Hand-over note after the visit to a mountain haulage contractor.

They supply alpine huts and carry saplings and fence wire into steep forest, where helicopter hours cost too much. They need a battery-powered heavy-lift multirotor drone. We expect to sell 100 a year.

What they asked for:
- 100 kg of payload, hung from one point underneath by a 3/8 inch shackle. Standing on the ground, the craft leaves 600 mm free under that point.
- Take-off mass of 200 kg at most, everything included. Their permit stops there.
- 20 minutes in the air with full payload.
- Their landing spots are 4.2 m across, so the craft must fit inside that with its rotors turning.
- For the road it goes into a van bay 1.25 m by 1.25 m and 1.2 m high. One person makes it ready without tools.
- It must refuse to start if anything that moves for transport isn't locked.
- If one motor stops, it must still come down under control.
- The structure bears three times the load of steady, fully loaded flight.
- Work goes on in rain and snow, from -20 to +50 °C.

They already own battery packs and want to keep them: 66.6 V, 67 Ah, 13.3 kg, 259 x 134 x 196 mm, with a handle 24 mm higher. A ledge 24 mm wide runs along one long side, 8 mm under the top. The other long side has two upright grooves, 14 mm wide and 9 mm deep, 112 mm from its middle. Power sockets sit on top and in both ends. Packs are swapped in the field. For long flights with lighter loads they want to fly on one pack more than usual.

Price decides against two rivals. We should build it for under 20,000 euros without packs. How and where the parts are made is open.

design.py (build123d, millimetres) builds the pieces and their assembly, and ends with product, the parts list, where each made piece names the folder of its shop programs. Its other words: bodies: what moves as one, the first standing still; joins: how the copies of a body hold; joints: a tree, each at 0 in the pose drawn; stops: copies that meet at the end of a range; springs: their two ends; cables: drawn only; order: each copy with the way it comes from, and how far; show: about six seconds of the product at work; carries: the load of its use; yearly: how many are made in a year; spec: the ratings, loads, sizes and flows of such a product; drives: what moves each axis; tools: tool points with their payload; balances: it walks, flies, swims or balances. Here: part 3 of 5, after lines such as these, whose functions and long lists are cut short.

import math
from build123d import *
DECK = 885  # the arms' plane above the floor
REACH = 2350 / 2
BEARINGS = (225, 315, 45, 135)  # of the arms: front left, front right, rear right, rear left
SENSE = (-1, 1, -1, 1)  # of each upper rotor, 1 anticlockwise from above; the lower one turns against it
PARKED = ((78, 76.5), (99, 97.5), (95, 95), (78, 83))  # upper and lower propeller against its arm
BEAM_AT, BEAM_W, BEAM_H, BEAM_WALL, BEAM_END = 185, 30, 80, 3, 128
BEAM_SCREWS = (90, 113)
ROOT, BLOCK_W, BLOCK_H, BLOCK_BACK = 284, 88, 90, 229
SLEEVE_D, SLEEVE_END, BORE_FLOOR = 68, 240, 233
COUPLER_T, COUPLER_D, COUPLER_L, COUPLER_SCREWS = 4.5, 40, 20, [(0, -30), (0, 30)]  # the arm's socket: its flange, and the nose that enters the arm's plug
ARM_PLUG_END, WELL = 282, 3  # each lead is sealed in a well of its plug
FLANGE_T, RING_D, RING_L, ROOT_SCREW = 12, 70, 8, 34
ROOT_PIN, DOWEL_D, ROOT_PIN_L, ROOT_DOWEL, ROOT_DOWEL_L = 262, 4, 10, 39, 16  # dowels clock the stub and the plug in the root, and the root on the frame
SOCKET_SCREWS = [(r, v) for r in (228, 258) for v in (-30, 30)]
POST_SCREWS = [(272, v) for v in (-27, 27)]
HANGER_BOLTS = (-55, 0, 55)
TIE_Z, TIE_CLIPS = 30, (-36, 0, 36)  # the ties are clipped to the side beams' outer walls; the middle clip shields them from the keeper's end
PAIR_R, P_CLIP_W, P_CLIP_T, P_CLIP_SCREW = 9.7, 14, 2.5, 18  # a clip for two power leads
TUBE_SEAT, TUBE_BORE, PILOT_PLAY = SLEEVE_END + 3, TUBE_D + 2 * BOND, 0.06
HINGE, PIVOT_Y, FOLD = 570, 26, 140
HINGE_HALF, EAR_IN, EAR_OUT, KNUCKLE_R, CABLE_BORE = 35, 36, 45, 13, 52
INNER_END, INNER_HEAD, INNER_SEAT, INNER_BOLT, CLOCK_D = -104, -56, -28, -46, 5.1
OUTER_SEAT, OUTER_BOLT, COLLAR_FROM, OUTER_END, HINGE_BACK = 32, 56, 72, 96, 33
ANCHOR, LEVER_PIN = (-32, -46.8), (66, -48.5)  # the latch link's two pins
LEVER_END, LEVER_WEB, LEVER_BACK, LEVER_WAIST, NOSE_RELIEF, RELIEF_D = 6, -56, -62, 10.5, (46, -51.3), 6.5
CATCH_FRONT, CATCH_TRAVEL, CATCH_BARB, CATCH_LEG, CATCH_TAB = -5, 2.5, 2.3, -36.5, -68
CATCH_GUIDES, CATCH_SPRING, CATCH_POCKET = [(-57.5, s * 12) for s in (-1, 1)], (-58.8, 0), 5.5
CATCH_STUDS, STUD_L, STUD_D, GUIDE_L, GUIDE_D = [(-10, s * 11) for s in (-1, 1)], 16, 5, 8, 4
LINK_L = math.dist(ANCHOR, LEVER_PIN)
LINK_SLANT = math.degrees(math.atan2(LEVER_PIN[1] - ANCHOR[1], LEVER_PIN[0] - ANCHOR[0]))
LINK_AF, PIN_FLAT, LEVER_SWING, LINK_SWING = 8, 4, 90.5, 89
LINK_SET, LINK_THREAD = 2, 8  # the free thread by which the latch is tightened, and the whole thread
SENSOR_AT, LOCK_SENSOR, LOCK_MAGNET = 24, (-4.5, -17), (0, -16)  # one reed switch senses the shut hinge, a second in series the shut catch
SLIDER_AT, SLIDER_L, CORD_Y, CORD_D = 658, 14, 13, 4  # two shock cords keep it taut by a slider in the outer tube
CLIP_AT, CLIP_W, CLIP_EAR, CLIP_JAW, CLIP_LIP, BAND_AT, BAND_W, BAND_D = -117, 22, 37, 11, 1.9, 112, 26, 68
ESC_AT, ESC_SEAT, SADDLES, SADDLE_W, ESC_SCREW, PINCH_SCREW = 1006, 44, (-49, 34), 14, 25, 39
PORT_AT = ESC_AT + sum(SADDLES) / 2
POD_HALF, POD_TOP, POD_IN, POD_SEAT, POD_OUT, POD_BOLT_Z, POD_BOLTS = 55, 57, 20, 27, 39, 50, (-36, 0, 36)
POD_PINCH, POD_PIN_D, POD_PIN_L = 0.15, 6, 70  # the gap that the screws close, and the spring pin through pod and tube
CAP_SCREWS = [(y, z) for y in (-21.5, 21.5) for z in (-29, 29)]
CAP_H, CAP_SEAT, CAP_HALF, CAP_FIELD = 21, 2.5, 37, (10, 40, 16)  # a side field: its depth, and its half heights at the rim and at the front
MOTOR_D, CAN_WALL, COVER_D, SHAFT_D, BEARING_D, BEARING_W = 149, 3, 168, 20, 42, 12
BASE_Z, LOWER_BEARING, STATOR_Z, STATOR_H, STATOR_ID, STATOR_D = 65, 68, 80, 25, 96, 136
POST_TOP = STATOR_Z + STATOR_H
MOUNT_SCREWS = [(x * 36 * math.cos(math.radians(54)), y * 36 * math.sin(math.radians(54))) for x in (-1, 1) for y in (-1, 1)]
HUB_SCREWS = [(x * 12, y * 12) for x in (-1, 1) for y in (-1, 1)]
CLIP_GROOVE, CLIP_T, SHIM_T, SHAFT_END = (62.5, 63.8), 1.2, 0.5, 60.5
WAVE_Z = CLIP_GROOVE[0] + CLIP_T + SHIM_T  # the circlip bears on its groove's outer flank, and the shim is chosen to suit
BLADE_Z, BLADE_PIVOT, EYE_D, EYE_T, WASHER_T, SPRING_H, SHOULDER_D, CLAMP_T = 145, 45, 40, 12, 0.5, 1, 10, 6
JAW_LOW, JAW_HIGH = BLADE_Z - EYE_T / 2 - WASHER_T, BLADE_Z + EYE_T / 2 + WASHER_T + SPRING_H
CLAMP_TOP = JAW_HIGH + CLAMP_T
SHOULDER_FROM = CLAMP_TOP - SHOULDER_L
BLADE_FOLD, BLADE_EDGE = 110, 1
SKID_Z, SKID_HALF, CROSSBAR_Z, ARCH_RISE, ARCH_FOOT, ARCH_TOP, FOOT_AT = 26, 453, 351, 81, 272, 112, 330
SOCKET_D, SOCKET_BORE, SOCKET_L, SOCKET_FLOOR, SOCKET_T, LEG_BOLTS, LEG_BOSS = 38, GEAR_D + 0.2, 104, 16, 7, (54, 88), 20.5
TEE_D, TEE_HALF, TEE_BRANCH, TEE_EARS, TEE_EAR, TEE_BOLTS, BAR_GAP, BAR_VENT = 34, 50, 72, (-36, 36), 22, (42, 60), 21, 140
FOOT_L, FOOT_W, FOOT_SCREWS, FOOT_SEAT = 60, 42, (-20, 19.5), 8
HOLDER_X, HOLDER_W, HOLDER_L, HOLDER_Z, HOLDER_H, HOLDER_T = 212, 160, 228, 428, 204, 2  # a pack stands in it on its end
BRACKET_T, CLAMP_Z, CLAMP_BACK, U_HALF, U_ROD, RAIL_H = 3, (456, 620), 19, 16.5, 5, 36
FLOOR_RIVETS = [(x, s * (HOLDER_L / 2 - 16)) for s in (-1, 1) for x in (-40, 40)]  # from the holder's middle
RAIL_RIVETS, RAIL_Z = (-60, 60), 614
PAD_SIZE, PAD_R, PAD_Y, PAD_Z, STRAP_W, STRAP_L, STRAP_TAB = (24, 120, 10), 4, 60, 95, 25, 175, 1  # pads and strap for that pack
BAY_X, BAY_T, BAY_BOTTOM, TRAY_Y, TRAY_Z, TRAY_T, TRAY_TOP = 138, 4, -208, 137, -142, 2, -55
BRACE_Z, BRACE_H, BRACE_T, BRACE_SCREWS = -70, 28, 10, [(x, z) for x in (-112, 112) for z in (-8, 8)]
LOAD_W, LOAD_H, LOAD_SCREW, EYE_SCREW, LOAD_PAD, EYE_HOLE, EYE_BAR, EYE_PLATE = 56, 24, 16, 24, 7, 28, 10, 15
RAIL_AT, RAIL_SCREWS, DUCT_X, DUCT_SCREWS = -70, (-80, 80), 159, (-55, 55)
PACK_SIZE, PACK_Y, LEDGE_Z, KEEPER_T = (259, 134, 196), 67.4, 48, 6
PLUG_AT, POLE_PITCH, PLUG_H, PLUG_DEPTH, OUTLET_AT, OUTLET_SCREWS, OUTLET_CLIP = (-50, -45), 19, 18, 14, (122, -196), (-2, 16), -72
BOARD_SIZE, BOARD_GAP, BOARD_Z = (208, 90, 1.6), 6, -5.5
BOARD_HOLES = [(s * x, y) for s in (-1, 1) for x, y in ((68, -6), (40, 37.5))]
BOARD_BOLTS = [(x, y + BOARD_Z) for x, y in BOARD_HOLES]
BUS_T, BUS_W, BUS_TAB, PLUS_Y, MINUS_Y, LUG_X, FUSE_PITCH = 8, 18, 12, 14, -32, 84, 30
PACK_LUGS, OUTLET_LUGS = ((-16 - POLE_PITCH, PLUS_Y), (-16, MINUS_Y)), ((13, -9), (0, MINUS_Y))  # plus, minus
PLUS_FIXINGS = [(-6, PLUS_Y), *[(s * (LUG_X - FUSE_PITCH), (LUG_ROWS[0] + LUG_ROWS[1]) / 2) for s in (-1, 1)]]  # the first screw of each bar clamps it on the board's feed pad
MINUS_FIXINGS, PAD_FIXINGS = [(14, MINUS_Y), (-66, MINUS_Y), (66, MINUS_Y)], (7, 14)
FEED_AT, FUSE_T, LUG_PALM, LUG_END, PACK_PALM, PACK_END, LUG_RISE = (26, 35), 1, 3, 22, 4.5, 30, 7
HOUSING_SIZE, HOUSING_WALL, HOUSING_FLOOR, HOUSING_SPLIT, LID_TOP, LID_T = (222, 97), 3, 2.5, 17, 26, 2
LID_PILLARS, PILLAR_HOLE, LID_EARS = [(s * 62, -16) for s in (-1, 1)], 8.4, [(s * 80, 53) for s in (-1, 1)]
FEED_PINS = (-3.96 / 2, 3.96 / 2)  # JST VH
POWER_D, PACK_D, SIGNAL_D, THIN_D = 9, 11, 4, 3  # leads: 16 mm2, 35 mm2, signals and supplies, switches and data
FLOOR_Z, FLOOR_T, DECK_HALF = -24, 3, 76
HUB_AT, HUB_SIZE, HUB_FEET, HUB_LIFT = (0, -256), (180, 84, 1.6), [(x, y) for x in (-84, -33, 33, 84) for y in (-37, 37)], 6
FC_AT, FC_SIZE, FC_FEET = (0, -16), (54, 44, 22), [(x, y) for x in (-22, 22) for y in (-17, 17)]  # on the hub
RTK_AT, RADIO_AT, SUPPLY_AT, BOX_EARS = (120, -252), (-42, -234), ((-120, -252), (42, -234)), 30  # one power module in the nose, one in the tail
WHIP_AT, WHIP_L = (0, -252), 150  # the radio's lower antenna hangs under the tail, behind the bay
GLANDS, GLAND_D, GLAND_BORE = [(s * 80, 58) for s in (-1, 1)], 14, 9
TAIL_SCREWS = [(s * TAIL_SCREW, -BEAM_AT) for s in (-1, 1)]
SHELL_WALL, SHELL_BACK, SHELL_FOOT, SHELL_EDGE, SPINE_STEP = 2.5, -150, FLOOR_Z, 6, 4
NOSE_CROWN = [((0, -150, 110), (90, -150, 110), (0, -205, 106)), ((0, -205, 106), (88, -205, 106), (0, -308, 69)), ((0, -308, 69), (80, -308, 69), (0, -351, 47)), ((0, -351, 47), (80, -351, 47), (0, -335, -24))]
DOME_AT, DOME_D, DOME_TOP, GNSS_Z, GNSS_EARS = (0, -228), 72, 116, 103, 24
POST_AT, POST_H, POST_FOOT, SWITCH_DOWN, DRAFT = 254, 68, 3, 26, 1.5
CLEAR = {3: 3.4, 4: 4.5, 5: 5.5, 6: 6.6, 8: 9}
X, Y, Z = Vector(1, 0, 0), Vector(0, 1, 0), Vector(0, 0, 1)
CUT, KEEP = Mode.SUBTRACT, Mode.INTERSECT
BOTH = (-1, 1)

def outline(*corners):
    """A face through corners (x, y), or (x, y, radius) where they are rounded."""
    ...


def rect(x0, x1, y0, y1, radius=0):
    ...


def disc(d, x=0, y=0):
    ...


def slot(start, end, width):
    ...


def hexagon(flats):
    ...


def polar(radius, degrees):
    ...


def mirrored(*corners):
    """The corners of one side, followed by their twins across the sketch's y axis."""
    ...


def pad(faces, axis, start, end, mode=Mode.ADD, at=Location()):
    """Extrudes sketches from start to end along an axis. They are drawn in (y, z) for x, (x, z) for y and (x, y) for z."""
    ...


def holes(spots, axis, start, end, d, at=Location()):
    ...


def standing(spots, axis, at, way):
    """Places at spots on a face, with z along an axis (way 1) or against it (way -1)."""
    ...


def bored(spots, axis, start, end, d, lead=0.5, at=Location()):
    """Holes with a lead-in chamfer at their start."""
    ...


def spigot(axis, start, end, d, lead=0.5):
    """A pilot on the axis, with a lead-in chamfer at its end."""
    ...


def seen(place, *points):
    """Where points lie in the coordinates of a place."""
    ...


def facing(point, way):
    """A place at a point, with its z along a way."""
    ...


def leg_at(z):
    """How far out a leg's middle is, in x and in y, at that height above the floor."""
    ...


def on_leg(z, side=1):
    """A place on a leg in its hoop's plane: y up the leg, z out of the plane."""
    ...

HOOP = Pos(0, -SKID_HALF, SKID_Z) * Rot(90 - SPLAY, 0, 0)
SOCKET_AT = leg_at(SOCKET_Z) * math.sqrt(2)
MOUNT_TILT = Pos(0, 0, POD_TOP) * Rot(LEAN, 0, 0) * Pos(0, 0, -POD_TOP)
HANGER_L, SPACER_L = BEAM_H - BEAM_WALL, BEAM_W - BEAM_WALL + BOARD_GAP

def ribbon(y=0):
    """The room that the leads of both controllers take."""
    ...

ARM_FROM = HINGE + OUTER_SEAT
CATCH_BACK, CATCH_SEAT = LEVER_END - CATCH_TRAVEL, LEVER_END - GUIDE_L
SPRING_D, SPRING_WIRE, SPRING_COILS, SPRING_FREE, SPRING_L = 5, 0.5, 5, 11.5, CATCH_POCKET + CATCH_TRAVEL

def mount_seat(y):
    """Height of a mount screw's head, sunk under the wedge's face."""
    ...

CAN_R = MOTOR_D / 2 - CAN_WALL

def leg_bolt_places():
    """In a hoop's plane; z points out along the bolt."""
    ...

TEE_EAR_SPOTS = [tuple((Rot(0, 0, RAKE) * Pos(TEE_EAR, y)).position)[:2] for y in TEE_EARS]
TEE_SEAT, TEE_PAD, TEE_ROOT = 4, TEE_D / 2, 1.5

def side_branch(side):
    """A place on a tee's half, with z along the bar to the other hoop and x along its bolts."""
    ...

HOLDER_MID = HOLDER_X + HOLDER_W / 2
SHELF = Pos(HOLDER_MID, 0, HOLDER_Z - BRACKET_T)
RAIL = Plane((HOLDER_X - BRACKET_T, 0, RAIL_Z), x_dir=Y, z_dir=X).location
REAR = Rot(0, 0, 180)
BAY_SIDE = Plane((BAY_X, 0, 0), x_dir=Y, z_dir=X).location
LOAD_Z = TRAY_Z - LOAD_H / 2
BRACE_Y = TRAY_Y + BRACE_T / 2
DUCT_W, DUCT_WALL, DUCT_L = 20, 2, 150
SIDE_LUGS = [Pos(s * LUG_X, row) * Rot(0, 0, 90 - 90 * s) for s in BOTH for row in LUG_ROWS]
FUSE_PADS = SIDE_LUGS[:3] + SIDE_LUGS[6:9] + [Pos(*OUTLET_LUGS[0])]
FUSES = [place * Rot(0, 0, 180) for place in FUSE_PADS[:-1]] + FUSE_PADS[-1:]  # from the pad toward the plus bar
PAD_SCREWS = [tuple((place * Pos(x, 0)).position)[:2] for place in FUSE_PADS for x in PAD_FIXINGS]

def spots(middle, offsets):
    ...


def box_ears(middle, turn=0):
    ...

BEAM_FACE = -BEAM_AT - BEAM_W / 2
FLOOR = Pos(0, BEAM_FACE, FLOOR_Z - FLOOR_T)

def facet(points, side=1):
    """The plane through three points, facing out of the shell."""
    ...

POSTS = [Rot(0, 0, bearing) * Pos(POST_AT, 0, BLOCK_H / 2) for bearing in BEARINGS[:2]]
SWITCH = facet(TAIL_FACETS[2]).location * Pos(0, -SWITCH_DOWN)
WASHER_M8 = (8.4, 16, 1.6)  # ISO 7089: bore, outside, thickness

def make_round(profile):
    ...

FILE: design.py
LINK_BODY = LINK_L - 2 * PIN_FLAT - LINK_SET


def make_latch_link():
    """With the link screw slack, each flat that it is turned by sets the latch 0.13 tighter; that screw then locks it."""
    with BuildPart() as link:
        pad(hexagon(LINK_AF), "x", 0, LINK_BODY)
        pad(disc(5), "x", -LINK_THREAD, 0)
        holes([(0, 0)], "x", LINK_BODY - 12, LINK_BODY, 5)
    return link.part


def make_standoff(flats, height, stud):
    with BuildPart() as post:
        pad(hexagon(flats), "z", 0, height)
        pad(disc(3), "z", -stud, 0)
        holes([(0, 0)], "z", height - 5, height, 3)
    return post.part


def make_u_bolt():
    with BuildPart() as bolt:
        with BuildLine(Plane.XZ) as path:
            Line((-U_HALF, -32), (-U_HALF, 0))
            ThreePointArc((-U_HALF, 0), (0, U_HALF), (U_HALF, 0))
            Line((U_HALF, 0), (U_HALF, -32))
        sweep(Pos(-U_HALF, 0, -32) * disc(U_ROD), path=path.wire())
    return bolt.part


# ---- Bought units
SLOTS, POLES = 36, 42


def make_stator():
    with BuildPart() as stator:
        with BuildSketch(Plane.XY.offset(STATOR_Z)):
            Circle(STATOR_D / 2)
            Circle(STATOR_ID / 2, mode=CUT)
            with PolarLocations(STATOR_D / 2 - 6, SLOTS, 180 / SLOTS):
                Rectangle(16, 2, mode=CUT)
        extrude(amount=STATOR_H)
        with BuildSketch(Plane.XY.offset(STATOR_Z - 4)):
            with PolarLocations(STATOR_D / 2 - 8.5, SLOTS):
                Rectangle(12, 7)
        extrude(amount=STATOR_H + 8)
    return stator.part


def make_magnet_ring():
    with BuildPart() as ring:
        with BuildSketch(Plane.XY.offset(STATOR_Z)):
            Circle(CAN_R - 0.03)
            Circle(STATOR_D / 2 + 0.6, mode=CUT)
            with PolarLocations(STATOR_D / 2 + 1, POLES):
                Rectangle(3, 1.2, mode=CUT)
        extrude(amount=STATOR_H)
    return ring.part


ESC_ENDS, ESC_HALF, ESC_TOP, ESC_HEADS, ESC_SEAM = (-80, 64), 38, 75, 66, 63
ESC_PORT, ESC_PLUG, ESC_PLUG_FOOT, ESC_PLUG_TOP, ESC_BARB = Pos(PORT_AT - ESC_AT, 0, 0), (-17, 23, -9, 12), 45, 68, 50  # a plug under each controller, over the tube's port
ESC_POLES = ((4, 0), (16, 5), (-12, 0))  # from the port's middle: the outer and the inner power lead of the ribbon, and the throttle


def esc_plug_plan(play=0):
    """One corner is cut off, so the plug goes in one way round only."""
    x0, x1, y0, y1 = [edge + s * play for edge, s in zip(ESC_PLUG, 2 * BOTH)]
    return outline((x0, y0, 2), (x1, y0, 2), (x1, y1, 2), (x0 + 6, y1), (x0, y1 - 6))

def make_controller_plug():
    """Its crimped contacts are latched in after the leads are threaded. The slack in the tube lets it be plugged before the controller is screwed down."""
    side = ESC_PLUG[2]
    with BuildPart() as plug:
        pad(esc_plug_plan(), "z", ESC_PLUG_FOOT, ESC_PLUG_TOP)
        pad(outline((side, ESC_BARB), (side - 0.6, ESC_BARB), (side, ESC_BARB + 3)), "x", -6, 6)
        pad([rect(-7, 7, side + 1.2, side + 2.2), *[rect(s * 6.5 - 0.5, s * 6.5 + 0.5, side, side + 2.2) for s in BOTH]], "z", ESC_PLUG_FOOT, ESC_PLUG_TOP - 4, CUT)
        for spot, d in zip(ESC_POLES, (POWER_D, POWER_D, SIGNAL_D)):
            holes([spot], "z", ESC_PLUG_FOOT, ESC_PLUG_FOOT + WELL, d + 0.4)
    return plug.part


def make_speed_controller():
    back, front = ESC_ENDS
    side = [(back, ESC_HALF - 12), (back + 10, ESC_HALF), (front - 22, ESC_HALF, 3), (front - 14, 22, 3), (front, 22, 3)]
    with BuildPart() as esc:
        pad(outline(*side, *[(x, -y, *r) for x, y, *r in side[::-1]]), "z", ESC_SEAT, ESC_TOP)
        pad(outline((back, ESC_SEAT + 5), (back + 6, ESC_SEAT), (front, ESC_SEAT), (front, ESC_TOP - 6), (front - 18, ESC_TOP - 6), (front - 24, ESC_TOP), (back + 10, ESC_TOP), (back, ESC_TOP - 9)), "y", -50, 50, KEEP)
        for s in BOTH:  # the lid's seam, and slanted ribs on the flanks
            pad(rect(back, front, ESC_SEAM, ESC_SEAM + 0.8), "y", s * (ESC_HALF - 0.6), s * ESC_HALF, CUT)
            pad([slot((x, ESC_SEAT + 3), (x + 7, ESC_SEAM - 3), 2) for x in (-52, -45, -38, -31, -3, 4, 11, 18)], "y", s * ESC_HALF, s * (ESC_HALF + 1))
        pad(rect(back + 14, back + 62, -18, 18, 3), "z", ESC_TOP, ESC_TOP + 3)
        pad([disc(5, back + x, s * 13) for x in (19, 57) for s in BOTH], "z", ESC_TOP + 3, ESC_TOP + 4)
        for s in BOTH:
            pad([rect(x - 1.2, x + 1.2, s * 32 - 5, s * 32 + 5) for x in (-67, -61, *range(-37, 24, 6))], "z", 28, ESC_SEAT)
            pad([disc(9, x, s * ESC_HALF) for x in (back + 18, -14, front - 30)], "z", ESC_SEAT, ESC_TOP - 8)
            pad([disc(5.5, x, s * (ESC_HALF + 1)) for x in (back + 18, -14, front - 30)], "z", ESC_SEAT - 2, ESC_TOP - 6)
        pad([rect(x - 1.2, x + 1.2, -18, 18) for x in range(-10, 28, 6)], "z", ESC_TOP, ESC_TOP + 3)
        screws = [(x, s * ESC_SCREW) for x in SADDLES for s in BOTH]
        holes(screws, "z", ESC_HEADS, ESC_TOP + 3, 8)
        holes(screws, "z", ESC_SEAT, ESC_HEADS, CLEAR[4])
        pad(esc_plug_plan(0.1), "z", ESC_SEAT, ESC_PLUG_TOP, CUT, ESC_PORT)
        pad(rect(-7, 7, ESC_PLUG[2] - 1, ESC_PLUG[2]), "z", ESC_BARB - 0.1, ESC_BARB + 4, CUT, ESC_PORT)
    return esc.part


COUPLER_POLES = ((6, [(y * 7, z * 7) for y in BOTH for z in BOTH]), (1.5, [polar(15.5, 90 * k + s * 10) for k in range(4) for s in BOTH]))  # power and signal contacts: diameter and places
COUPLER_FACE = BORE_FLOOR + COUPLER_T


def coupler_key(play=0):
    return rect(-2 - play, 2 + play, COUPLER_D / 2 - 1, COUPLER_D / 2 + 1.5 + play)


def make_arm_socket():
    """The frame's half of an arm's connector; its live contacts are sunk out of a finger's reach"""
    with BuildPart() as socket:
        pad(disc(SLEEVE_D - 0.2), "x", BORE_FLOOR, COUPLER_FACE)
        spigot("x", COUPLER_FACE, COUPLER_FACE + COUPLER_L, COUPLER_D, 1.5)
        pad(coupler_key(), "x", COUPLER_FACE, COUPLER_FACE + COUPLER_L - 1.5)
        for d, poles in COUPLER_POLES:
            holes(poles, "x", COUPLER_FACE + 2, COUPLER_FACE + COUPLER_L, d + 0.1)
        pad([*ribbon(), disc(THIN_D + 0.2)], "x", BORE_FLOOR, BORE_FLOOR + WELL, CUT)
        holes(COUPLER_SCREWS, "x", BORE_FLOOR, COUPLER_FACE, 3)
    return socket.part


def make_arm_plug():
    """Snaps into the root behind its lip, and floats there. It mates as the root's sleeve slides home; the socket's key clocks it before the contacts meet"""
    r, face, floor = CABLE_BORE / 2 - 0.2, COUPLER_FACE + 0.5, COUPLER_FACE + COUPLER_L + 0.5
    with BuildPart() as plug:
        pad(disc(SLEEVE_D - 1), "x", face, SLEEVE_END)
        spigot("x", SLEEVE_END, ARM_PLUG_END, 2 * r, 0.5)
        for s in BOTH:
            pad(outline((TUBE_SEAT + 0.1, s * (r - 1)), (TUBE_SEAT + 0.1, s * (r + 0.8)), (TUBE_SEAT + 5, s * (r - 1))), "y", -3, 3)
            pad(rect(ROOT_PIN - DOWEL_D, ARM_PLUG_END, -DOWEL_D / 2 - 0.1, DOWEL_D / 2 + 0.1), "y", s * (SLEEVE_D / 2 - ROOT_PIN_L - 0.6), s * r, CUT)
        bored([(0, 0)], "x", face, floor, COUPLER_D + 0.2, 1)
        pad(coupler_key(0.2), "x", face, floor, CUT)
        for d, poles in COUPLER_POLES:
            pad([disc(d, *pole) for pole in poles], "x", floor - 15, floor)
        pad([*ribbon(), disc(THIN_D + 0.2)], "x", ARM_PLUG_END - WELL, ARM_PLUG_END, CUT)
    return plug.part


def plug_section():
    """Two corners are cut off, so the plug goes in one way round only."""
    return outline(*mirrored((20, -10, 1.5), (20, 3, 1.5), (13, 10, 1.5)))


POLE_SPOTS = [(-s * POLE_PITCH / 2, -1) for s in BOTH]  # plus, minus


def make_battery_pack():
    """Its ledge for the keeper faces +y, and its socket is at the other side. In each end a further socket lies under a cap; standing in a holder, it is plugged there."""
    length, width, height = PACK_SIZE
    with BuildPart() as pack:
        pad(rect(-length / 2, length / 2, -width / 2, width / 2, 12), "z", 0, height)
        chamfer(pack.edges().group_by(Axis.Z)[0], 3)
        pad(rect(-length, length, width / 2 - 24, width), "z", LEDGE_Z - TRAY_Z - TRAY_T, height, CUT)
        pad([rect(x - 7, x + 7, -width, 9 - width / 2) for x, z in BRACE_SCREWS if z > 0], "z", 0, height, CUT)
        pad([outline((s * length / 2, height - 12), (s * length / 2, height), (s * (length / 2 - 20), height)) for s in BOTH], "y", -width, width, CUT)
        pad([rect(-102, 102, z - 2.5, z + 2.5) for z in range(14, height - 60, 10)], "y", -width / 2, 2.5 - width / 2, CUT)
        pad(outline(*mirrored((84, height), (62, height + 24, 30))[:2], (-62, height + 24, 30), (-84, height), (-70, height), (-56, height + 17, 20), (56, height + 17, 20), (70, height)), "y", -6, 18)
        pad(rect(-20, 76, -54, -16, 6), "z", height - 1.5, height, CUT)  # the sunk gauge panel
        pad((rect(-length, length, -width, width) - rect(0.8 - length / 2, length / 2 - 0.8, 0.8 - width / 2, width / 2 - 0.8, 11.2)).face(), "z", height - 16, height - 15, CUT)  # the lid's seam
        pad(Pos(*PLUG_AT) * plug_section(), "z", height - PLUG_DEPTH, height, CUT)
        pad([disc(7, *spot) for spot in spots(PLUG_AT, POLE_SPOTS)], "z", height - PLUG_DEPTH, height - 4)
        for s in BOTH:
            pad(rect(-30, 30, height - 58, height - 20, 10), "x", s * length / 2, s * (length / 2 - 6), CUT)
            pad(Pos(0, height - 39) * plug_section(), "x", s * (length / 2 - 6), s * (length / 2 - 2))
    return pack.part


def make_pack_plug():
    """Its contacts are sunk out of a finger's reach, as the other pack keeps them live."""
    with BuildPart() as plug:
        pad(plug_section(), "z", -PLUG_DEPTH, 0)
        holes(POLE_SPOTS, "z", -PLUG_DEPTH, -3, 7)
        pad(rect(-23, 23, -12, 12, 4), "z", 0, PLUG_H)
        chamfer(plug.edges().group_by(Axis.Z)[-1], 2)
        pad([rect(-16, 16, s * 12 - 1, s * 12 + 1) for s in BOTH], "z", 5, 8)
        pad([rect(-16, 16, s * 12 - 1, s * 12 + 1) for s in BOTH], "z", 11, 14)
    return plug.part


def make_holder_outlet():
    """With its cap on."""
    with BuildPart() as outlet:
        pad(outline(*mirrored((14, -17, 1), (14, 14), (11, 23))), "x", 0, 20)
        pad(rect(-15, 15, -23, -16, 2), "x", 0, 21)
        holes([(0, z) for z in OUTLET_SCREWS], "x", 0, 10, 4)
    return outlet.part


def make_lug(screw, width, palm, end, d):
    """A crimped ring lug; its barrel points to +x, in a shrunk-on boot."""
    start = width / 2 + 2
    with BuildPart() as lug:
        pad([disc(width), rect(0, start, -width / 2, width / 2)], "z", 0, palm)
        pad(outline((-d / 2, FUSE_T), (d / 2, FUSE_T), (d / 2, LUG_RISE), (-d / 2, LUG_RISE)), "x", start - 1, start + 2)
        pad(disc(d, 0, LUG_RISE), "x", start - 0.5, end)
        holes([(0, 0)], "z", 0, palm, screw + 0.3)
    return lug.part


def make_branch_fuse():
    with BuildPart() as fuse:
        pad(rect(-5.5, FUSE_PITCH + 5.5, -6, 6, 2), "z", 0, FUSE_T)
        pad(rect(7, FUSE_PITCH - 7, -6, 6, 1), "z", 0, 8)
        holes([(0, 0), (FUSE_PITCH, 0)], "z", 0, FUSE_T, 5.3)
    return fuse.part


def make_blanking_plug():
    r = POWER_D / 2
    return make_round([(0, 1.5), (r + 1.5, 1.5), (r + 1.5, 0), (r, 0), (r, -HOUSING_WALL), (r + 1, -HOUSING_WALL), (r - 1, -HOUSING_WALL - 3), (0, -HOUSING_WALL - 3)])


def make_feed_socket():
    with BuildPart() as socket:
        pad(rect(-5, 5, -4, 4, 1), "z", 0, 18)
        pad(rect(-2, 2, -5.2, -4), "z", 6, 14)
        pad([disc(1.4, x) for x in FEED_PINS], "z", -3, 0)
    return socket.part


def make_flight_controller():
    """Four screws draw it onto the hub; its gasket closes round the 40-pole socket, which stands in the pocket under it."""
    length, width, height = FC_SIZE
    with BuildPart() as unit:
        pad(rect(-length / 2, length / 2, -width / 2, width / 2, 4), "z", 0, height)
        pad([rect(x - 1.5, x + 1.5, -width / 2, width / 2) for x in range(-18, 19, 6) if abs(x) > 6], "z", height - 4, height, CUT)
        pad(rect(-22, 22, -4, 4, 1), "z", 0, 10, CUT)
        holes(FC_FEET, "z", 0, 6, 3)
    return unit.part


def make_module(height):
    """A cased board with two ears."""
    with BuildPart() as unit:
        pad(rect(-BOX_EARS - 4, BOX_EARS + 4, -6, 6, 3), "z", 0, 3)
        pad(rect(5 - BOX_EARS, BOX_EARS - 5, -20, 20, 3), "z", 0, height)
        pad([rect(x - 1, x + 1, -16, 16) for x in range(-18, 19, 6)], "z", height - 3, height, CUT)
        holes(box_ears((0, 0)), "z", 0, 3, CLEAR[3])
    return unit.part


def make_gnss():
    with BuildPart() as unit:
        pad(slot((-GNSS_EARS, 0), (GNSS_EARS, 0), 9), "z", -2, 0)
        pad(disc(38), "z", -10, 7)
        holes([(s * GNSS_EARS, 0) for s in BOTH], "z", -2, 0, 3.2)
    return unit.part


def make_compass():
    with BuildPart() as unit:
        pad(rect(-13, 13, -11, 11, 3), "z", -8, 0)
    return unit.part


def make_latch_switch():
    with BuildPart() as switch:
        pad(slot((-20.5, 20.5), (-SENSOR_AT, SENSOR_AT), 8.6), "x", -5, -0.5)
    return switch.part


def make_lock_switch():
    return make_round([(0, -10), (3, -10), (3, 0), (0, 0)])


def make_antenna():
    """Its lead comes out through the stud."""
    return make_round([(0, -14), (3, -14), (3, 0), (7, 0), (7, 2.5), (11.5, 2.5), (11.5, 16), (10.8, 18), (10, 65, 3), (0, 65)])


def make_whip():
    return make_round([(0, -14), (3, -14), (3, 0), (7, 0), (7, 14), (5, 20), (4, WHIP_L, 3), (0, WHIP_L)])


def make_arming_switch():
    return make_round([(0, -19), (4.5, -19), (4.5, -12), (6, -12), (6, 0), (8, 0), (8, 1.5), (7, 2.5), (4.5, 2.5), (4.5, 5, 1), (0, 5)])


def make_switch_nut():
    with BuildPart() as nut:
        pad(hexagon(18), "z", 0, 6)
        holes([(0, 0)], "z", 0, 6, 12)
    return nut.part


# ---- Where everything stands
def each(frames, *places):
    return [frame * place for frame in frames for place in places or [Location()]]


FLIP = Rot(180, 0, 0)
TOP = Pos(0, 0, DECK)
NOSE, TAIL = ENDS = SIDES = [TOP, TOP * REAR]  # front and rear, or right and left
GROUND = [Location(), REAR]
ARMS = [TOP * Rot(0, 0, bearing) for bearing in BEARINGS]
HINGES = each(ARMS, Pos(HINGE, 0, 0))
LINKS = each(HINGES, Pos(*ANCHOR) * Rot(0, 0, LINK_SLANT))
CLIPS = each(HINGES, Pos(CLIP_AT, 0, 0))
ESCS = each(ARMS, Pos(ESC_AT, 0, 0), Pos(ESC_AT, 0, 0) * FLIP)
PODS = each(ARMS, Pos(REACH, 0, 0))
DRIVES = [(arm, level, SENSE[arm] * (1, -1)[level]) for arm in range(4) for level in (0, 1)]  # level 0 is the upper motor
MOTORS = [PODS[arm] * Rot(180 * level, 0, 0) * Rot(0, 0, 90 - 90 * sense) * MOUNT_TILT for arm, level, sense in DRIVES]
ROTORS = [motor * Rot(0, 0, PARKED[arm][level] * (1, -1)[level]) for motor, (arm, level, _) in zip(MOTORS, DRIVES)]
PIVOTS = each(ROTORS, Pos(BLADE_PIVOT, 0, 0), REAR * Pos(BLADE_PIVOT, 0, 0))
BLADES = [pivot * Pos(0, 0, BLADE_Z) * Rot(180 * DRIVES[k // 2][1], 0, 0) for k, pivot in enumerate(PIVOTS)]
HANDS = [sense for _, _, sense in DRIVES for _ in BOTH]
SOCKETS = each(ARMS, Pos(SOCKET_AT, 0, -BLOCK_H / 2))
HOOPS = each(GROUND, HOOP)
RIGHT_TEE = Pos(on_leg(CROSSBAR_Z).position)
TEES = each(HOOPS, RIGHT_TEE, Rot(0, 180, 0) * RIGHT_TEE)
SIDE_BOLTS = [tee * side_branch(side) * Pos(0, 0, z) for tee, side in zip(TEES, (-1, 1) * 2) for z in TEE_BOLTS]
FEET = each(GROUND, *[Pos(s * FOOT_AT, -SKID_HALF, SKID_Z) for s in BOTH])
CLAMPS = each(HOOPS, *[on_leg(z, s) for s in BOTH for z in CLAMP_Z])
HOLDERS = each(GROUND, Pos(HOLDER_MID, 0, HOLDER_Z))
BAY_SIDES = each(SIDES, BAY_SIDE)
LEAD_CLIPS = each(SIDES, *[Plane((BEAM_AT + BEAM_W / 2, y, TIE_Z), x_dir=Y, z_dir=X).location for y in TIE_CLIPS]) + each(BAY_SIDES[1:], Pos(OUTLET_AT[0], OUTLET_CLIP, BAY_T) * Rot(0, 0, -90))
BRACES = each(ENDS, Pos(0, -BRACE_Y, BRACE_Z))
BEAMS = each(ENDS, Pos(0, -BEAM_AT, 0)) + each(SIDES, Pos(BEAM_AT, 0, 0) * Rot(0, 0, 90))
BOARDS = each(ENDS, Plane((0, BEAM_W / 2 + BOARD_GAP - BEAM_AT, BOARD_Z), x_dir=-X, z_dir=Y).location)
BOARD_TOPS = each(BOARDS, Pos(0, 0, BOARD_SIZE[2]))
BUS_TOPS = each(BOARD_TOPS, Pos(0, 0, BUS_T))
PACKS = each(ENDS, Pos(0, -PACK_Y, TRAY_Z + TRAY_T))
HUB = NOSE * Pos(*HUB_AT, FLOOR_Z + HUB_LIFT)
CONTROLLER = HUB * Pos(*FC_AT, HUB_SIZE[2])
WHIP = TAIL * Pos(*WHIP_AT, FLOOR_Z - FLOOR_T) * FLIP
MODULES = [end * Pos(*spot, FLOOR_Z) * Rot(0, 0, 90 * (end is NOSE)) for end, spot in ((NOSE, RTK_AT), (TAIL, RADIO_AT), *zip(ENDS, SUPPLY_AT))]
MODULE_H = (18, 24, 28)
SQUARE = [(y * ROOT_SCREW, z * ROOT_SCREW) for y in BOTH for z in BOTH]
BEARING_SEATS = [Pos(0, 0, LOWER_BEARING), Pos(0, 0, POST_TOP - BEARING_W)]
UPWARD = Rot(0, 0, 90)
LUGS = [lug * Pos(0, 0, FUSE_T * (k % 6 < 3)) for k, lug in enumerate(SIDE_LUGS)]
OUTLET_ENDS = [Pos(*OUTLET_LUGS[0], FUSE_T) * UPWARD, Pos(*OUTLET_LUGS[1]) * UPWARD]  # on the front board only
POWER_LUGS = each(BUS_TOPS, *LUGS) + each(BUS_TOPS[:1], *OUTLET_ENDS)
MAIN_LUGS = each(BUS_TOPS, *[Pos(*spot) * UPWARD for spot in PACK_LUGS])
BRANCHES = each(BUS_TOPS, *FUSES[:-1])
HOLDER_WALLS = [Plane((s * (HOLDER_W / 2 - HOLDER_T), 0, 0), x_dir=-s * Y, z_dir=-s * X).location for s in BOTH]  # inside the inner and the outer long wall
STRAP_ENDS = [wall * Pos(0, RAIL_Z - HOLDER_Z) for wall in HOLDER_WALLS]
COMPASS = NOSE * facet(NOSE_CROWN[2]).location * Pos(0, 0, -SHELL_WALL) * Pos(0, -20)
HANGER_HEAD = -BEAM_H / 2 - BAY_T
TEE_BAR_SEATS = ([(-x, 0) for x in TEE_BOLTS], TEE_PAD)


def on_tees(side, *seats):
    """Places on the outer side of each hoop's tees, or on the inner one for side -1."""
    return [tee * place for tee, way in zip(TEES, (side, -side) * 2) for spots, height in seats for place in standing(spots, "z", way * height, way)]


PLACES = {
    "Corner block": each(ARMS, Pos(ROOT, 0, 0)),
    "Cross beam": BEAMS[:2],
    "Side beam": BEAMS[2:],
    "Beam screw": each(BEAMS, *[place for way in BOTH for place in standing([(s * x, 0) for s in BOTH for x in BEAM_SCREWS], "z", way * BEAM_H / 2, way)]),
    "Arm socket": ARMS,
    "Coupler screw": each(ARMS, *standing(COUPLER_SCREWS, "x", BLOCK_BACK, -1)),
    "Arm plug": ARMS,
    "Root dowel": each(ARMS, facing((ROOT - ROOT_DOWEL_L / 2, ROOT_DOWEL, 0), X)),
    "Arm root": each(ARMS, Pos(ROOT, 0, 0)),
    "Root screw": each(ARMS, *standing(SQUARE, "x", ROOT + FLANGE_T, 1)),
    "Root pin": each(ARMS, *[facing((ROOT_PIN, s * (SLEEVE_D / 2 - 0.3 - ROOT_PIN_L), 0), s * Y) for s in BOTH]),
    "Stub tube": each(ARMS, Pos(TUBE_SEAT, 0, 0)),
    "Inner hinge": HINGES,
    "Outer hinge": HINGES,
    "Stub screw": each(HINGES, *[facing((INNER_BOLT, 0, s * HINGE_HALF), s * Z) for s in BOTH]),
    "Tube screw": each(HINGES, *[facing((OUTER_BOLT, 0, s * EAR_IN), s * Z) for s in BOTH]),
    "Cable guide": each(HINGES, Plane((INNER_SEAT, 0, 0), x_dir=Y, z_dir=-X).location, Plane((OUTER_SEAT, 0, 0), x_dir=Y, z_dir=X).location),
    "Cable former": HINGES,
    "Ribbon slider": each(ARMS, Pos(SLIDER_AT, 0, 0)),
    "Pivot bush": each(HINGES, *standing([(0, PIVOT_Y)], "z", HINGE_HALF, 1), *standing([(0, PIVOT_Y)], "z", -HINGE_HALF, -1)),
    "Pivot bolt": each(HINGES, Pos(0, PIVOT_Y, EAR_OUT)),
    "Pivot washer": each(HINGES, Pos(0, PIVOT_Y, -EAR_OUT) * FLIP),
    "Pivot screw": each(HINGES, Pos(0, PIVOT_Y, -EAR_OUT - WASHER_M8[2]) * FLIP),
    "Latch switch": HINGES,
    "Lock switch": each(HINGES, *standing([LOCK_SENSOR], "y", -HINGE_HALF, -1)),
    "Latch magnet": each(HINGES, facing((3, -SENSOR_AT, SENSOR_AT), -X)),
    "Anchor pin": LINKS,
    "Latch link": each(LINKS, Pos(PIN_FLAT + LINK_SET, 0, 0)),
    "Lever pin": each(LINKS, Pos(LINK_L, 0, 0)),
    "Link screw": each(LINKS, facing((LINK_L + PIN_FLAT, 0, 0), X)),
    "Latch lever": each(HINGES, Pos(*LEVER_PIN)),
    "Latch catch": HINGES,
    "Lock magnet": each(HINGES, *standing([LOCK_MAGNET], "y", CATCH_LEG - 3, 1)),
    "Catch spring": each(HINGES, *standing([CATCH_SPRING], "x", LEVER_END, -1)),
    "Catch screw": each(HINGES, *standing(CATCH_GUIDES, "x", CATCH_SEAT, -1)),
    "Catch stud": each(HINGES, *standing(CATCH_STUDS, "y", -HINGE_HALF - STUD_L, -1)),
    "Arm clip": CLIPS,
    "Clip cap": each(CLIPS, FLIP),
    "Clip screw": each(CLIPS, *standing([(0, s * CLIP_EAR) for s in BOTH], "y", -9, -1)),
    "Clip nut": each(CLIPS, *standing([(0, s * CLIP_EAR) for s in BOTH], "y", 9, 1)),
    "Arm tube": each(ARMS, Pos(ARM_FROM, 0, 0)),
    "Arm band": each(HINGES, Pos(BAND_AT, 0, 0)),
    "Port grommet": each(ESCS, ESC_PORT),
    "Controller saddle": each(ESCS, *[Pos(x, 0, 0) for x in SADDLES]),
    "Saddle screw": each(ESCS, *[Pos(x, PINCH_SCREW, 8) for x in SADDLES]),
    "Speed controller": ESCS,
    "Controller plug": each(ESCS, ESC_PORT),
    "Controller screw": each(ESCS, *[Pos(x, s * ESC_SCREW, ESC_HEADS) for x in SADDLES for s in BOTH]),
    "Pod half": each(PODS, Location(), FLIP),
    "Pod screw": each(each(PODS, Location(), FLIP), *standing([(x, s * POD_BOLT_Z) for x in POD_BOLTS for s in BOTH], "y", POD_SEAT, 1)),
    "Pod pin": each(PODS, facing((0, -POD_PIN_L / 2, 0), Y)),
    "Pod cap": each(PODS, Pos(POD_HALF, 0, 0)),
    "Cap screw": each(PODS, *standing(CAP_SCREWS, "x", POD_HALF + CAP_SEAT, 1)),
    "Motor mount": MOTORS,
    "Mount screw": each(MOTORS, *[Pos(x, y, mount_seat(y)) * FLIP for x, y in MOUNT_SCREWS]),
    "Motor base": MOTORS,
    "Stator": MOTORS,
    "Bearing outer ring": each(MOTORS, *BEARING_SEATS),
    "Bearing inner ring": each(MOTORS, *BEARING_SEATS),
    "Motor shaft": ROTORS,
    "Wave washer": each(ROTORS, Pos(0, 0, WAVE_Z)),
    "Shim": each(ROTORS, Pos(0, 0, WAVE_Z - SHIM_T)),
    "Circlip": ROTORS,
    "Rotor bell": ROTORS,
    "Rotor can": ROTORS,
    "Magnet ring": ROTORS,
    "Fan cover": ROTORS,
    "Blade yoke": ROTORS,
    "Blade plate": each(ROTORS, Pos(0, 0, JAW_HIGH)),
    "Hub screw": each(ROTORS, *standing(HUB_SCREWS, "z", CLAMP_TOP, 1)),
    "Blade washer": each(PIVOTS, Pos(0, 0, JAW_LOW), Pos(0, 0, BLADE_Z + EYE_T / 2)),
    "Blade spring": each(PIVOTS, Pos(0, 0, JAW_HIGH - SPRING_H)),
    "Blade screw": each(PIVOTS, Pos(0, 0, SHOULDER_FROM) * FLIP),
    "Nut washer": each(PIVOTS, Pos(0, 0, CLAMP_TOP)),
    "Blade nut": each(PIVOTS, Pos(0, 0, CLAMP_TOP + WASHER_M8[2])),
    "CCW blade": [blade for blade, hand in zip(BLADES, HANDS) if hand > 0],
    "CW blade": [blade for blade, hand in zip(BLADES, HANDS) if hand < 0],
    "Gear socket": SOCKETS,
    "Socket screw": each(ARMS, *standing(SOCKET_SCREWS, "z", -BLOCK_H / 2 - SOCKET_T, -1)),
    "Leg bolt": each(HOOPS, *[place * Pos(0, 0, LEG_BOSS) for place in leg_bolt_places()]),
    "Leg nut": each(HOOPS, *[place * FLIP * Pos(0, 0, LEG_BOSS) for place in leg_bolt_places()]),
    "Gear hoop": HOOPS,
    "Crossbar": each(HOOPS, Pos(0, RIGHT_TEE.position.Y, 0)) + each(GROUND, Plane((leg_at(CROSSBAR_Z), 0, CROSSBAR_Z), x_dir=Y, z_dir=X).location),
    "Tee half A": TEES[::2],
    "Tee half B": TEES[1::2],
    "Corner half A": TEES[1::2],
    "Corner half B": TEES[::2],
    "Tee screw": on_tees(1, (TEE_EAR_SPOTS, TEE_SEAT)),
    "Bar screw": on_tees(1, TEE_BAR_SEATS) + each(SIDE_BOLTS, facing((TEE_PAD, 0, 0), X)),
    "Tee nut": on_tees(-1, (TEE_EAR_SPOTS, TEE_SEAT), TEE_BAR_SEATS) + each(SIDE_BOLTS, facing((-TEE_PAD, 0, 0), -X)),
    "Foot half": each(FEET, Location(), REAR),
    "Foot screw": each(FEET, *standing([(0, z) for z in FOOT_SCREWS], "y", FOOT_SEAT, 1)),
    "Foot nut": each(FEET, *standing([(0, z) for z in FOOT_SCREWS], "y", -FOOT_SEAT, -1)),
    "Leg saddle": CLAMPS,
    "U-bolt": CLAMPS,
    "U-bolt nut": each(CLAMPS, *standing([(s * U_HALF, 0) for s in BOTH], "z", -CLAMP_BACK - BRACKET_T, -1)),
    "Holder shelf": each(GROUND, SHELF),
    "Holder rail": each(GROUND, RAIL),
    "Holder half": each(each(HOLDERS, Location(), REAR), Plane((0, HOLDER_L / 2, 0), x_dir=X, z_dir=-Y).location),
    "Holder rivet": [holder * place for holder in HOLDERS for place in standing(FLOOR_RIVETS, "z", HOLDER_T, 1) + standing([(y, RAIL_Z - HOLDER_Z) for y in RAIL_RIVETS], "x", HOLDER_T - HOLDER_W / 2, 1)],
    "Holder pad": each(each(HOLDERS, *HOLDER_WALLS), *[Pos(s * PAD_Y, PAD_Z) for s in BOTH]),
    "Strap tail": each(HOLDERS, STRAP_ENDS[0]),
    "Strap buckle": each(HOLDERS, STRAP_ENDS[1]),
    "Tail rivet": each(HOLDERS, STRAP_ENDS[0] * Pos(0, 0, STRAP_TAB)),
    "Buckle rivet": each(HOLDERS, STRAP_ENDS[1] * Pos(0, 0, STRAP_TAB)),
    "Bay side": BAY_SIDES,
    "Hanger sleeve": each(SIDES, *standing([(BEAM_AT, y) for y in HANGER_BOLTS], "z", BEAM_H / 2 - HANGER_L, 1)),
    "Hanger bolt": each(SIDES, *standing([(BEAM_AT, y) for y in HANGER_BOLTS if y], "z", HANGER_HEAD, -1)),
    "Keeper bolt": each(SIDES, facing((BEAM_AT, 0, HANGER_HEAD), -Z)),
    "Hanger nut": each(SIDES, *standing([(BEAM_AT, y) for y in HANGER_BOLTS], "z", BEAM_H / 2, 1)),
    "Keeper nut": each(SIDES, Pos(BEAM_AT, 0, LEDGE_Z + KEEPER_T)),
    "Pack keeper": [TOP * Pos(0, 0, LEDGE_Z)],
    "Bay brace": BRACES,
    "Brace screw": each(BAY_SIDES, *standing([(s * BRACE_Y, BRACE_Z + z) for s in BOTH for z in (-7, 7)], "z", BAY_T, 1)),
    "Pack tray": [TOP * Pos(0, 0, TRAY_Z)],
    "Tray screw": each(BRACES, *standing(BRACE_SCREWS, "y", -BRACE_T / 2, -1)),
    "Tray nut": each(BRACES, *standing(BRACE_SCREWS, "y", BRACE_T / 2 + TRAY_T, 1)),
    "Load beam": [TOP * Pos(0, 0, LOAD_Z)],
    "Load screw": each(BAY_SIDES, *standing([(s * LOAD_SCREW, LOAD_Z) for s in BOTH], "z", BAY_T, 1)),
    "Load eye": [TOP * Pos(0, EYE_PLATE / 2, TRAY_Z - LOAD_PAD) * Rot(90, 0, 0)],
    "Eye screw": [TOP * Pos(s * EYE_SCREW, 0, TRAY_Z) for s in BOTH],
    "Pack rail": each(SIDES, Pos(BAY_X, 0, RAIL_AT)),
    "Rail strip": each(SIDES, Pos(BAY_X, 0, RAIL_AT)),
    "Rail screw": each(BAY_SIDES, *standing([(y, RAIL_AT) for y in RAIL_SCREWS], "z", BAY_T, 1)),
    "Cable duct": each(SIDES, Pos(DUCT_X, 0, -BEAM_H / 2)),
    "Duct screw": each(SIDES, *standing([(DUCT_X, y) for y in DUCT_SCREWS], "z", DUCT_WALL - BEAM_H / 2, 1)),
    "Holder outlet": each(SIDES[1:], Pos(BAY_X + BAY_T, *OUTLET_AT)),
    "Outlet screw": each(BAY_SIDES[1:], *standing([(OUTLET_AT[0], OUTLET_AT[1] + z) for z in OUTLET_SCREWS], "z", 0, -1)),
    "Lead clip": LEAD_CLIPS,
    "Lead clip screw": each(LEAD_CLIPS, Pos(0, -P_CLIP_SCREW, P_CLIP_T)),
    "Battery pack": PACKS,
    "Pack plug": each(PACKS, Pos(*PLUG_AT, PACK_SIZE[2])),

    "Distribution board": BOARDS,
    "Plus bar": BOARD_TOPS,
    "Minus bar": BOARD_TOPS,
    "Fuse pad": each(BOARD_TOPS, *FUSE_PADS),
    "Bus screw": each(BOARDS, *standing(PLUS_FIXINGS + MINUS_FIXINGS + PAD_SCREWS, "z", 0, -1)),
    "Feed socket": each(BOARD_TOPS, Pos(*FEED_AT)),
    "Branch fuse": BRANCHES,
    "Outlet fuse": each(BUS_TOPS[:1], FUSES[-1]),
    "Fuse screw": each(BRANCHES + each(BUS_TOPS[:1], FUSES[-1]), Pos(FUSE_PITCH, 0, FUSE_T)),
    "Power terminal": POWER_LUGS,
    "Terminal screw": each(POWER_LUGS, Pos(0, 0, LUG_PALM)),
    "Pack terminal": MAIN_LUGS,
    "Pack screw": each(MAIN_LUGS, Pos(0, 0, PACK_PALM)),
    "Board housing": BOARDS,
    "Blanking plug": each(BOARDS[1:], *standing([(x, HOUSING_SPLIT) for x, _ in OUTLET_LUGS], "y", HOUSING_SIZE[1] / 2, 1)),
    "Board lid": BOARDS,
    "Lid screw": each(BOARDS, *standing(LID_PILLARS + LID_EARS, "z", HOUSING_SPLIT + 2.5, 1)),
    "Board spacer": each(BOARDS, *standing(BOARD_HOLES, "z", -SPACER_L, 1)),
    "Board bolt": each(BOARD_TOPS, *standing(BOARD_HOLES, "z", 0, 1)),
    "Loom grommet": each(ENDS, Pos(0, BEAM_FACE - FLOOR_T, 0)),
    "Board nut": each(ENDS, *standing(BOARD_BOLTS, "y", BEAM_FACE - FLOOR_T, -1)),
    "Nose deck": [NOSE * FLOOR],
    "Tail deck": [TAIL * FLOOR],
    "Bulkhead grommet": each([NOSE], *standing(GLANDS, "y", BEAM_FACE, 1)),
    "Flight controller": [CONTROLLER],
    "Hub standoff": each([HUB], *standing(HUB_FEET, "z", -HUB_LIFT, 1)),
    "Hub board": [HUB],
    "RTK receiver": MODULES[:1],
    "Radio": MODULES[1:2],
    "Power module": MODULES[2:],
    "Avionics screw": each([HUB], *standing(HUB_FEET, "z", HUB_SIZE[2], 1)) + each(MODULES, *standing(box_ears((0, 0)), "z", 3, 1)),
    "Carrier screw": each([CONTROLLER], *standing(FC_FEET, "z", -HUB_SIZE[2], -1)),
    "Whip antenna": [WHIP],
    "Whip nut": [WHIP * Pos(0, 0, -FLOOR_T) * FLIP],
    "Post screw": each(ARMS[:2], *standing(POST_SCREWS, "z", BLOCK_H / 2 + POST_FOOT, 1)),
    "Antenna": each([NOSE], POSTS[0] * Pos(0, 0, POST_H)),
    "Twin antenna": each([NOSE], POSTS[1] * Pos(0, 0, POST_H)),
    "Antenna nut": each(each([NOSE], *POSTS), Pos(0, 0, POST_H - SHELL_WALL) * FLIP),
    "Nose shell": [NOSE],
    "Tail shell": [TAIL],
    "GNSS receiver": [NOSE * Pos(*DOME_AT, GNSS_Z)],
    "Compass": [COMPASS],
    "GNSS screw": each([NOSE * Pos(*DOME_AT)], *standing([(s * GNSS_EARS, 0) for s in BOTH], "z", GNSS_Z - 2, -1)),
    "Arming switch": [TAIL * SWITCH],
    "Switch nut": [TAIL * SWITCH * FLIP * Pos(0, 0, SHELL_WALL)],
    "Tail screw": each([TAIL], *standing(TAIL_SCREWS, "z", BEAM_H / 2 + SHELL_WALL, 1)),
}
# Screws in tapped metal go in with thread locker; through bolts have lock nuts
SCREWS = {
    "Beam screw": ("ISO4762", 5, 14), "Root screw": ("ISO4762", 6, 25), "Stub screw": ("ISO4762", 5, 8), "Tube screw": ("ISO4762", 5, 8), "Pivot screw": ("ISO7380", 8, 16), "Link screw": ("ISO4762", 5, 16),
    "Bus screw": ("ISO7380", 3, 8), "Fuse screw": ("ISO4762", 5, 8), "Terminal screw": ("ISO4762", 5, 10), "Pack screw": ("ISO7380", 8, 12),
    "Clip screw": ("ISO4762", 5, 25), "Saddle screw": ("ISO4762", 4, 16), "Controller screw": ("ISO4762", 4, 30), "Pod screw": ("ISO4762", 6, 16),
    "Cap screw": ("ISO4762", 4, 10), "Mount screw": ("ISO10642", 6, 20), "Hub screw": ("ISO4762", 5, 45), "Socket screw": ("ISO4762", 6, 16), "Tee screw": ("ISO4762", 4, 16),
    "Leg bolt": ("ISO7380", 6, 50), "Bar screw": ("ISO7380", 4, 40), "Foot screw": ("ISO4762", 4, 25), "Hanger bolt": ("ISO4762", 6, 95), "Keeper bolt": ("ISO4017", 6, 110), "Brace screw": ("ISO7380", 5, 14),
    "Tray screw": ("ISO7380", 4, 20), "Load screw": ("ISO7380", 8, 16), "Eye screw": ("ISO10642", 8, 20), "Rail screw": ("ISO7380", 3, 10), "Duct screw": ("ISO7380", 4, 6),
    "Outlet screw": ("ISO7380", 4, 12), "Board bolt": ("ISO4762", 4, 50), "Avionics screw": ("ISO7380", 3, 6), "Post screw": ("ISO7380", 4, 10), "Tail screw": ("ISO4762", 3, 10),
    "Coupler screw": ("ISO4762", 3, 8), "Lead clip screw": ("ISO7380", 4, 6), "Carrier screw": ("ISO7380", 3, 6),
}
NUTS = {"Clip nut": 5, "Leg nut": 6, "Tee nut": 4, "Foot nut": 4, "U-bolt nut": 5, "Hanger nut": 6, "Board nut": 4, "Tray nut": 4, "Antenna nut": 6, "Whip nut": 6, "Blade nut": 8}


def copies(name, unit=0, units=1):
    """The names of a piece's copies; of one unit's share, if several units share them."""
    count = len(PLACES[name]) // units
    return [f"{name}-{unit * count + k + 1}" for k in range(count)]


def copy(name, index=0):
    return f"{name}-{index + 1}"


def blade_copy(index):
    return copy("CCW blade" if HANDS[index] > 0 else "CW blade", HANDS[:index].count(HANDS[index]))


def point(place, *at):
    return [round(v, 4) for v in (place * Pos(*at)).position] if at else [round(v, 4) for v in place.position]


def way(place, *along):
    return [round(v, 6) for v in ((place * Pos(*along)).position - place.position).normalized()]


def place_of(name):
    piece, _, number = name.rpartition("-")
    return PLACES[piece][int(number) - 1]


# ---- Bodies and joints
CORNERS = ("front left", "front right", "rear right", "rear left")
ROTOR_NAMES = [f"{CORNERS[arm]} {('upper', 'lower')[level]} rotor" for arm, level, _ in DRIVES]
BLADE_NAMES = [f"{rotor[:-6]} blade {letter}" for rotor in ROTOR_NAMES for letter in "ab"]
ON_ARM = ["Outer hinge", "Pivot bolt", "Pivot washer", "Pivot screw", "Latch magnet", "Arm tube", "Tube screw", "Arm band", "Port grommet", "Controller saddle", "Saddle screw", "Speed controller", "Controller screw",
          "Controller plug", "Ribbon slider", "Pod half", "Pod screw", "Pod pin", "Pod cap", "Cap screw", "Motor mount", "Mount screw", "Motor base", "Stator", "Bearing outer ring"]
ON_ROTOR = ["Bearing inner ring", "Motor shaft", "Wave washer", "Shim", "Circlip", "Rotor bell", "Rotor can", "Magnet ring", "Fan cover", "Blade yoke", "Blade plate", "Hub screw", "Blade washer", "Blade spring",
            "Blade screw", "Nut washer", "Blade nut"]


def share(names, unit, units):
    return [name for piece in names for name in copies(piece, unit, units)]


def stowed(index):
    """The turn that lays a blade back along its arm."""
    span = seen(ARMS[index // 4], (BLADES[index] * Pos(1, 0, 0)).position, BLADES[index].position)
    return round(-math.degrees(math.atan2(-(span[0] - span[1]).Y, -(span[0] - span[1]).X)))


def hinge(name, on, moves, place, **words):
    return {"name": name, "type": "hinge", "on": on, "moves": moves, "at": point(place), "axis": way(place, 0, 0, 1), **words}


bodies, joints, stops, springs = {"frame": []}, [], [], []
for k, corner in enumerate(CORNERS):
    arm, link, lever, catch = [f"{corner} {part}" for part in ("arm", "link", "lever", "catch")]
    bodies[arm] = share(ON_ARM, k, 4) + [copy("Cable guide", 2 * k + 1)]
    bodies[link] = share(["Anchor pin", "Latch link", "Lever pin", "Link screw"], k, 4)
    bodies[lever] = share(["Latch lever", "Catch screw", "Catch spring"], k, 4)
    bodies[catch] = share(["Latch catch", "Lock magnet"], k, 4)
    opened = {catch: CATCH_TRAVEL, lever: LEVER_SWING}
    freed = {**opened, link: -30, **{BLADE_NAMES[b]: stowed(b) for b in range(4 * k, 4 * k + 4)}}
    joints += [hinge(f"{corner} fold", "frame", arm, HINGES[k] * Pos(0, PIVOT_Y, 0), range=[0, FOLD], after=freed, holds_by=[copy("Outer hinge", k), copy("Latch lever", k)]),
               hinge(link, "frame", link, LINKS[k], range=[-LINK_SWING, 0], after=opened),
               hinge(lever, link, lever, PLACES["Latch lever"][k], range=[0, LEVER_SWING], after={catch: CATCH_TRAVEL}, holds_by=[copy("Latch catch", k), copy("Catch stud", 2 * k)]),
               {"name": catch, "type": "slide", "on": lever, "moves": catch, "at": point(HINGES[k], 0, *CATCH_SPRING), "axis": way(HINGES[k], 1, 0, 0), "range": [0, CATCH_TRAVEL]}]
    stops += [{"joint": f"{corner} fold", "at": 0, "between": [copy("Outer hinge", k), copy("Inner hinge", k)]},
              {"joint": f"{corner} fold", "at": FOLD, "between": [copy("Arm band", k), copy("Arm clip", k)]},
              {"joint": link, "at": -LINK_SWING, "between": [copy("Latch link", k), copy("Inner hinge", k)]},
              {"joint": link, "at": 0, "between": [copy("Latch lever", k), copy("Outer hinge", k)]},
              {"joint": lever, "at": 0, "between": [copy("Latch lever", k), copy("Outer hinge", k)]},
              {"joint": lever, "at": LEVER_SWING, "between": [copy("Latch lever", k), copy("Link screw", k)]},
              {"joint": catch, "at": 0, "between": [copy("Latch catch", k), copy("Catch screw", 2 * k)]},
              {"joint": catch, "at": CATCH_TRAVEL, "between": [copy("Latch catch", k), copy("Latch lever", k)]}]
    springs.append({"copy": copy("Catch spring", k), "from": [lever, point(HINGES[k], LEVER_END, *CATCH_SPRING)], "to": [catch, point(HINGES[k], LEVER_END - SPRING_L, *CATCH_SPRING)]})
for m, (arm, level, _) in enumerate(DRIVES):
    bodies[ROTOR_NAMES[m]] = share(ON_ROTOR, m, 8)
    joints.append(hinge(ROTOR_NAMES[m], f"{CORNERS[arm]} arm", ROTOR_NAMES[m], MOTORS[m] * Pos(0, 0, STATOR_Z) * Rot(180 * level, 0, 0)))
for b, name in enumerate(BLADE_NAMES):
    bodies[name] = [blade_copy(b)]
    joints.append(hinge(name, ROTOR_NAMES[b // 2], name, BLADES[b], range=[-BLADE_FOLD, BLADE_FOLD], holds_by=[copy("Blade washer", 2 * b + 1), blade_copy(b)]))


def joined(piece, other, how):
    """Each copy of a piece with the copy of the other that it belongs to."""
    return [[name, copy(other, k * len(PLACES[other]) // len(PLACES[piece])), how] for k, name in enumerate(copies(piece))]


joins = [join for words in (
    ("Stub tube", "Arm root", "glue"), ("Root pin", "Arm root", "press"), ("Root dowel", "Corner block", "press"), ("Inner hinge", "Stub tube", "glue"), ("Arm tube", "Outer hinge", "glue"),
    ("Pivot bush", "Inner hinge", "press"), ("Latch switch", "Inner hinge", "glue"), ("Lock switch", "Inner hinge", "glue"), ("Latch magnet", "Outer hinge", "glue"), ("Lock magnet", "Latch catch", "glue"),
    ("Arm band", "Arm tube", "glue"), ("Port grommet", "Arm tube", "glue"), ("Controller saddle", "Arm tube", "clamp"), ("Pod half", "Arm tube", "clamp"), ("Bearing outer ring", "Motor base", "press"),
    ("Stator", "Motor base", "glue"), ("Motor shaft", "Rotor bell", "press"), ("Rotor can", "Rotor bell", "press"), ("Magnet ring", "Rotor can", "glue"), ("Circlip", "Motor shaft", "snap"),
    ("Arm plug", "Arm root", "snap"), ("Controller plug", "Speed controller", "snap"), ("Cable former", "Inner hinge", "glue"), ("Rail strip", "Pack rail", "glue"),
    ("Pack plug", "Battery pack", "press"),  # it is pushed in by hand, and its own latch holds it
    ("Feed socket", "Distribution board", "solder"), ("Loom grommet", "Cross beam", "glue"), ("Bulkhead grommet", "Nose deck", "glue"), ("Compass", "Nose shell", "glue")) for join in joined(*words)]
joins += [[name, copy("Motor shaft", k // 2), ("glue", "press")[k % 2]] for k, name in enumerate(copies("Bearing inner ring"))]
joins += [[name, copy(("Stub tube", "Arm tube")[k % 2], k // 2), "glue"] for k, name in enumerate(copies("Cable guide"))]
joins += [[name, copy("Holder half", k // 2 ^ 1), "glue"] for k, name in enumerate(copies("Holder pad"))]
joins += [[copy("Corner block", k), copy(piece, index), "glue"] for k in range(4) for piece, index in (("Cross beam", k // 2), ("Side beam", (1, 0, 0, 1)[k]))]
joins += [[copy("Pod pin", k // 2), name, "press"] for k, name in enumerate(copies("Pod half"))]
joins += [[*copies("Holder half", k, 2), "weld"] for k in (0, 1)]  # TIG, down both corners


# ---- Order of assembly
def put(names, along=(0, 0, 1), travel=None):
    """Steps for copies that each come from a way in their own coordinates; screws come along their axis."""
    steps = {}
    for name in copies(names) if isinstance(names, str) else names:
        piece = name.rpartition("-")[0]
        coming = way(place_of(name), *along)
        far = travel or (SCREWS[piece][2] + 8 if piece in SCREWS else 20)
        steps.setdefault((*[round(v, 4) + 0 for v in coming], far), {"put": [], "from": coming, "travel": far})["put"].append(name)
    return list(steps.values())


def first(name, index=0):
    return [{"put": [copy(name, index)]}]


def group(name, steps, place, along, travel):
    return [{"group": name, "steps": steps}, {"put": [f"@{name}"], "from": way(place, *along), "travel": travel}]


UP, DOWN, OUT, IN, LEFT, RIGHT = (0, 0, 1), (0, 0, -1), (1, 0, 0), (-1, 0, 0), (0, 1, 0), (0, -1, 0)


def frame_steps():
    def end(k):
        blocks = [{"put": [copy("Corner block", 2 * k + j)], "from": way(ENDS[k], 2 * j - 1, 0, 0), "travel": 60} for j in (0, 1)]
        return first("Cross beam", k) + blocks + put(copies("Beam screw", k, 4))

    steps = end(0) + [{"put": copies("Side beam"), "from": LEFT, "travel": 60}] + group("rear of the frame", end(1), TOP, LEFT, 60) + put(copies("Beam screw", 1, 2))
    steps += put("Arm socket", OUT, 60) + put("Coupler screw") + put("Root dowel")
    for k, floor in enumerate(("Nose deck", "Tail deck")):
        board = first("Distribution board", k) + [step for piece in ("Feed socket", "Plus bar", "Minus bar", "Fuse pad", "Bus screw") for step in put(copies(piece, k, 2))]
        steps += put(copies("Board spacer", k, 2), travel=40) + put([copy("Board housing", k)]) + group(f"board {k + 1}", board, BOARDS[k], UP, 30) + put(copies("Board bolt", k, 2), travel=80)
        steps += put(floor, RIGHT, 30) + put(copies("Board nut", k, 2)) + put([copy("Loom grommet", k)], RIGHT)
    return steps


def bay_steps():
    sides = [first("Bay side", k) + [step for piece, along in (("Pack rail", IN), ("Rail screw", UP), ("Rail strip", IN), ("Cable duct", UP), ("Duct screw", UP)) for step in put(copies(piece, k, 2), along)] for k in (0, 1)]
    steps = [step for k in (0, 1) for step in group(f"bay side {k + 1}", sides[k], TOP, DOWN, 60)]
    steps += put("Hanger sleeve", travel=85) + put("Hanger bolt") + put("Keeper bolt") + put("Hanger nut", travel=35)
    tray = first("Pack tray") + put("Bay brace", RIGHT) + put("Tray screw") + put("Tray nut")
    load = first("Load beam") + put("Load eye", RIGHT, 30) + put("Eye screw")
    return steps + group("tray", tray, TOP, DOWN, 230) + put("Brace screw") + group("load point", load, TOP, DOWN, 70) + put("Load screw") + put("Holder outlet", OUT) + put("Outlet screw")
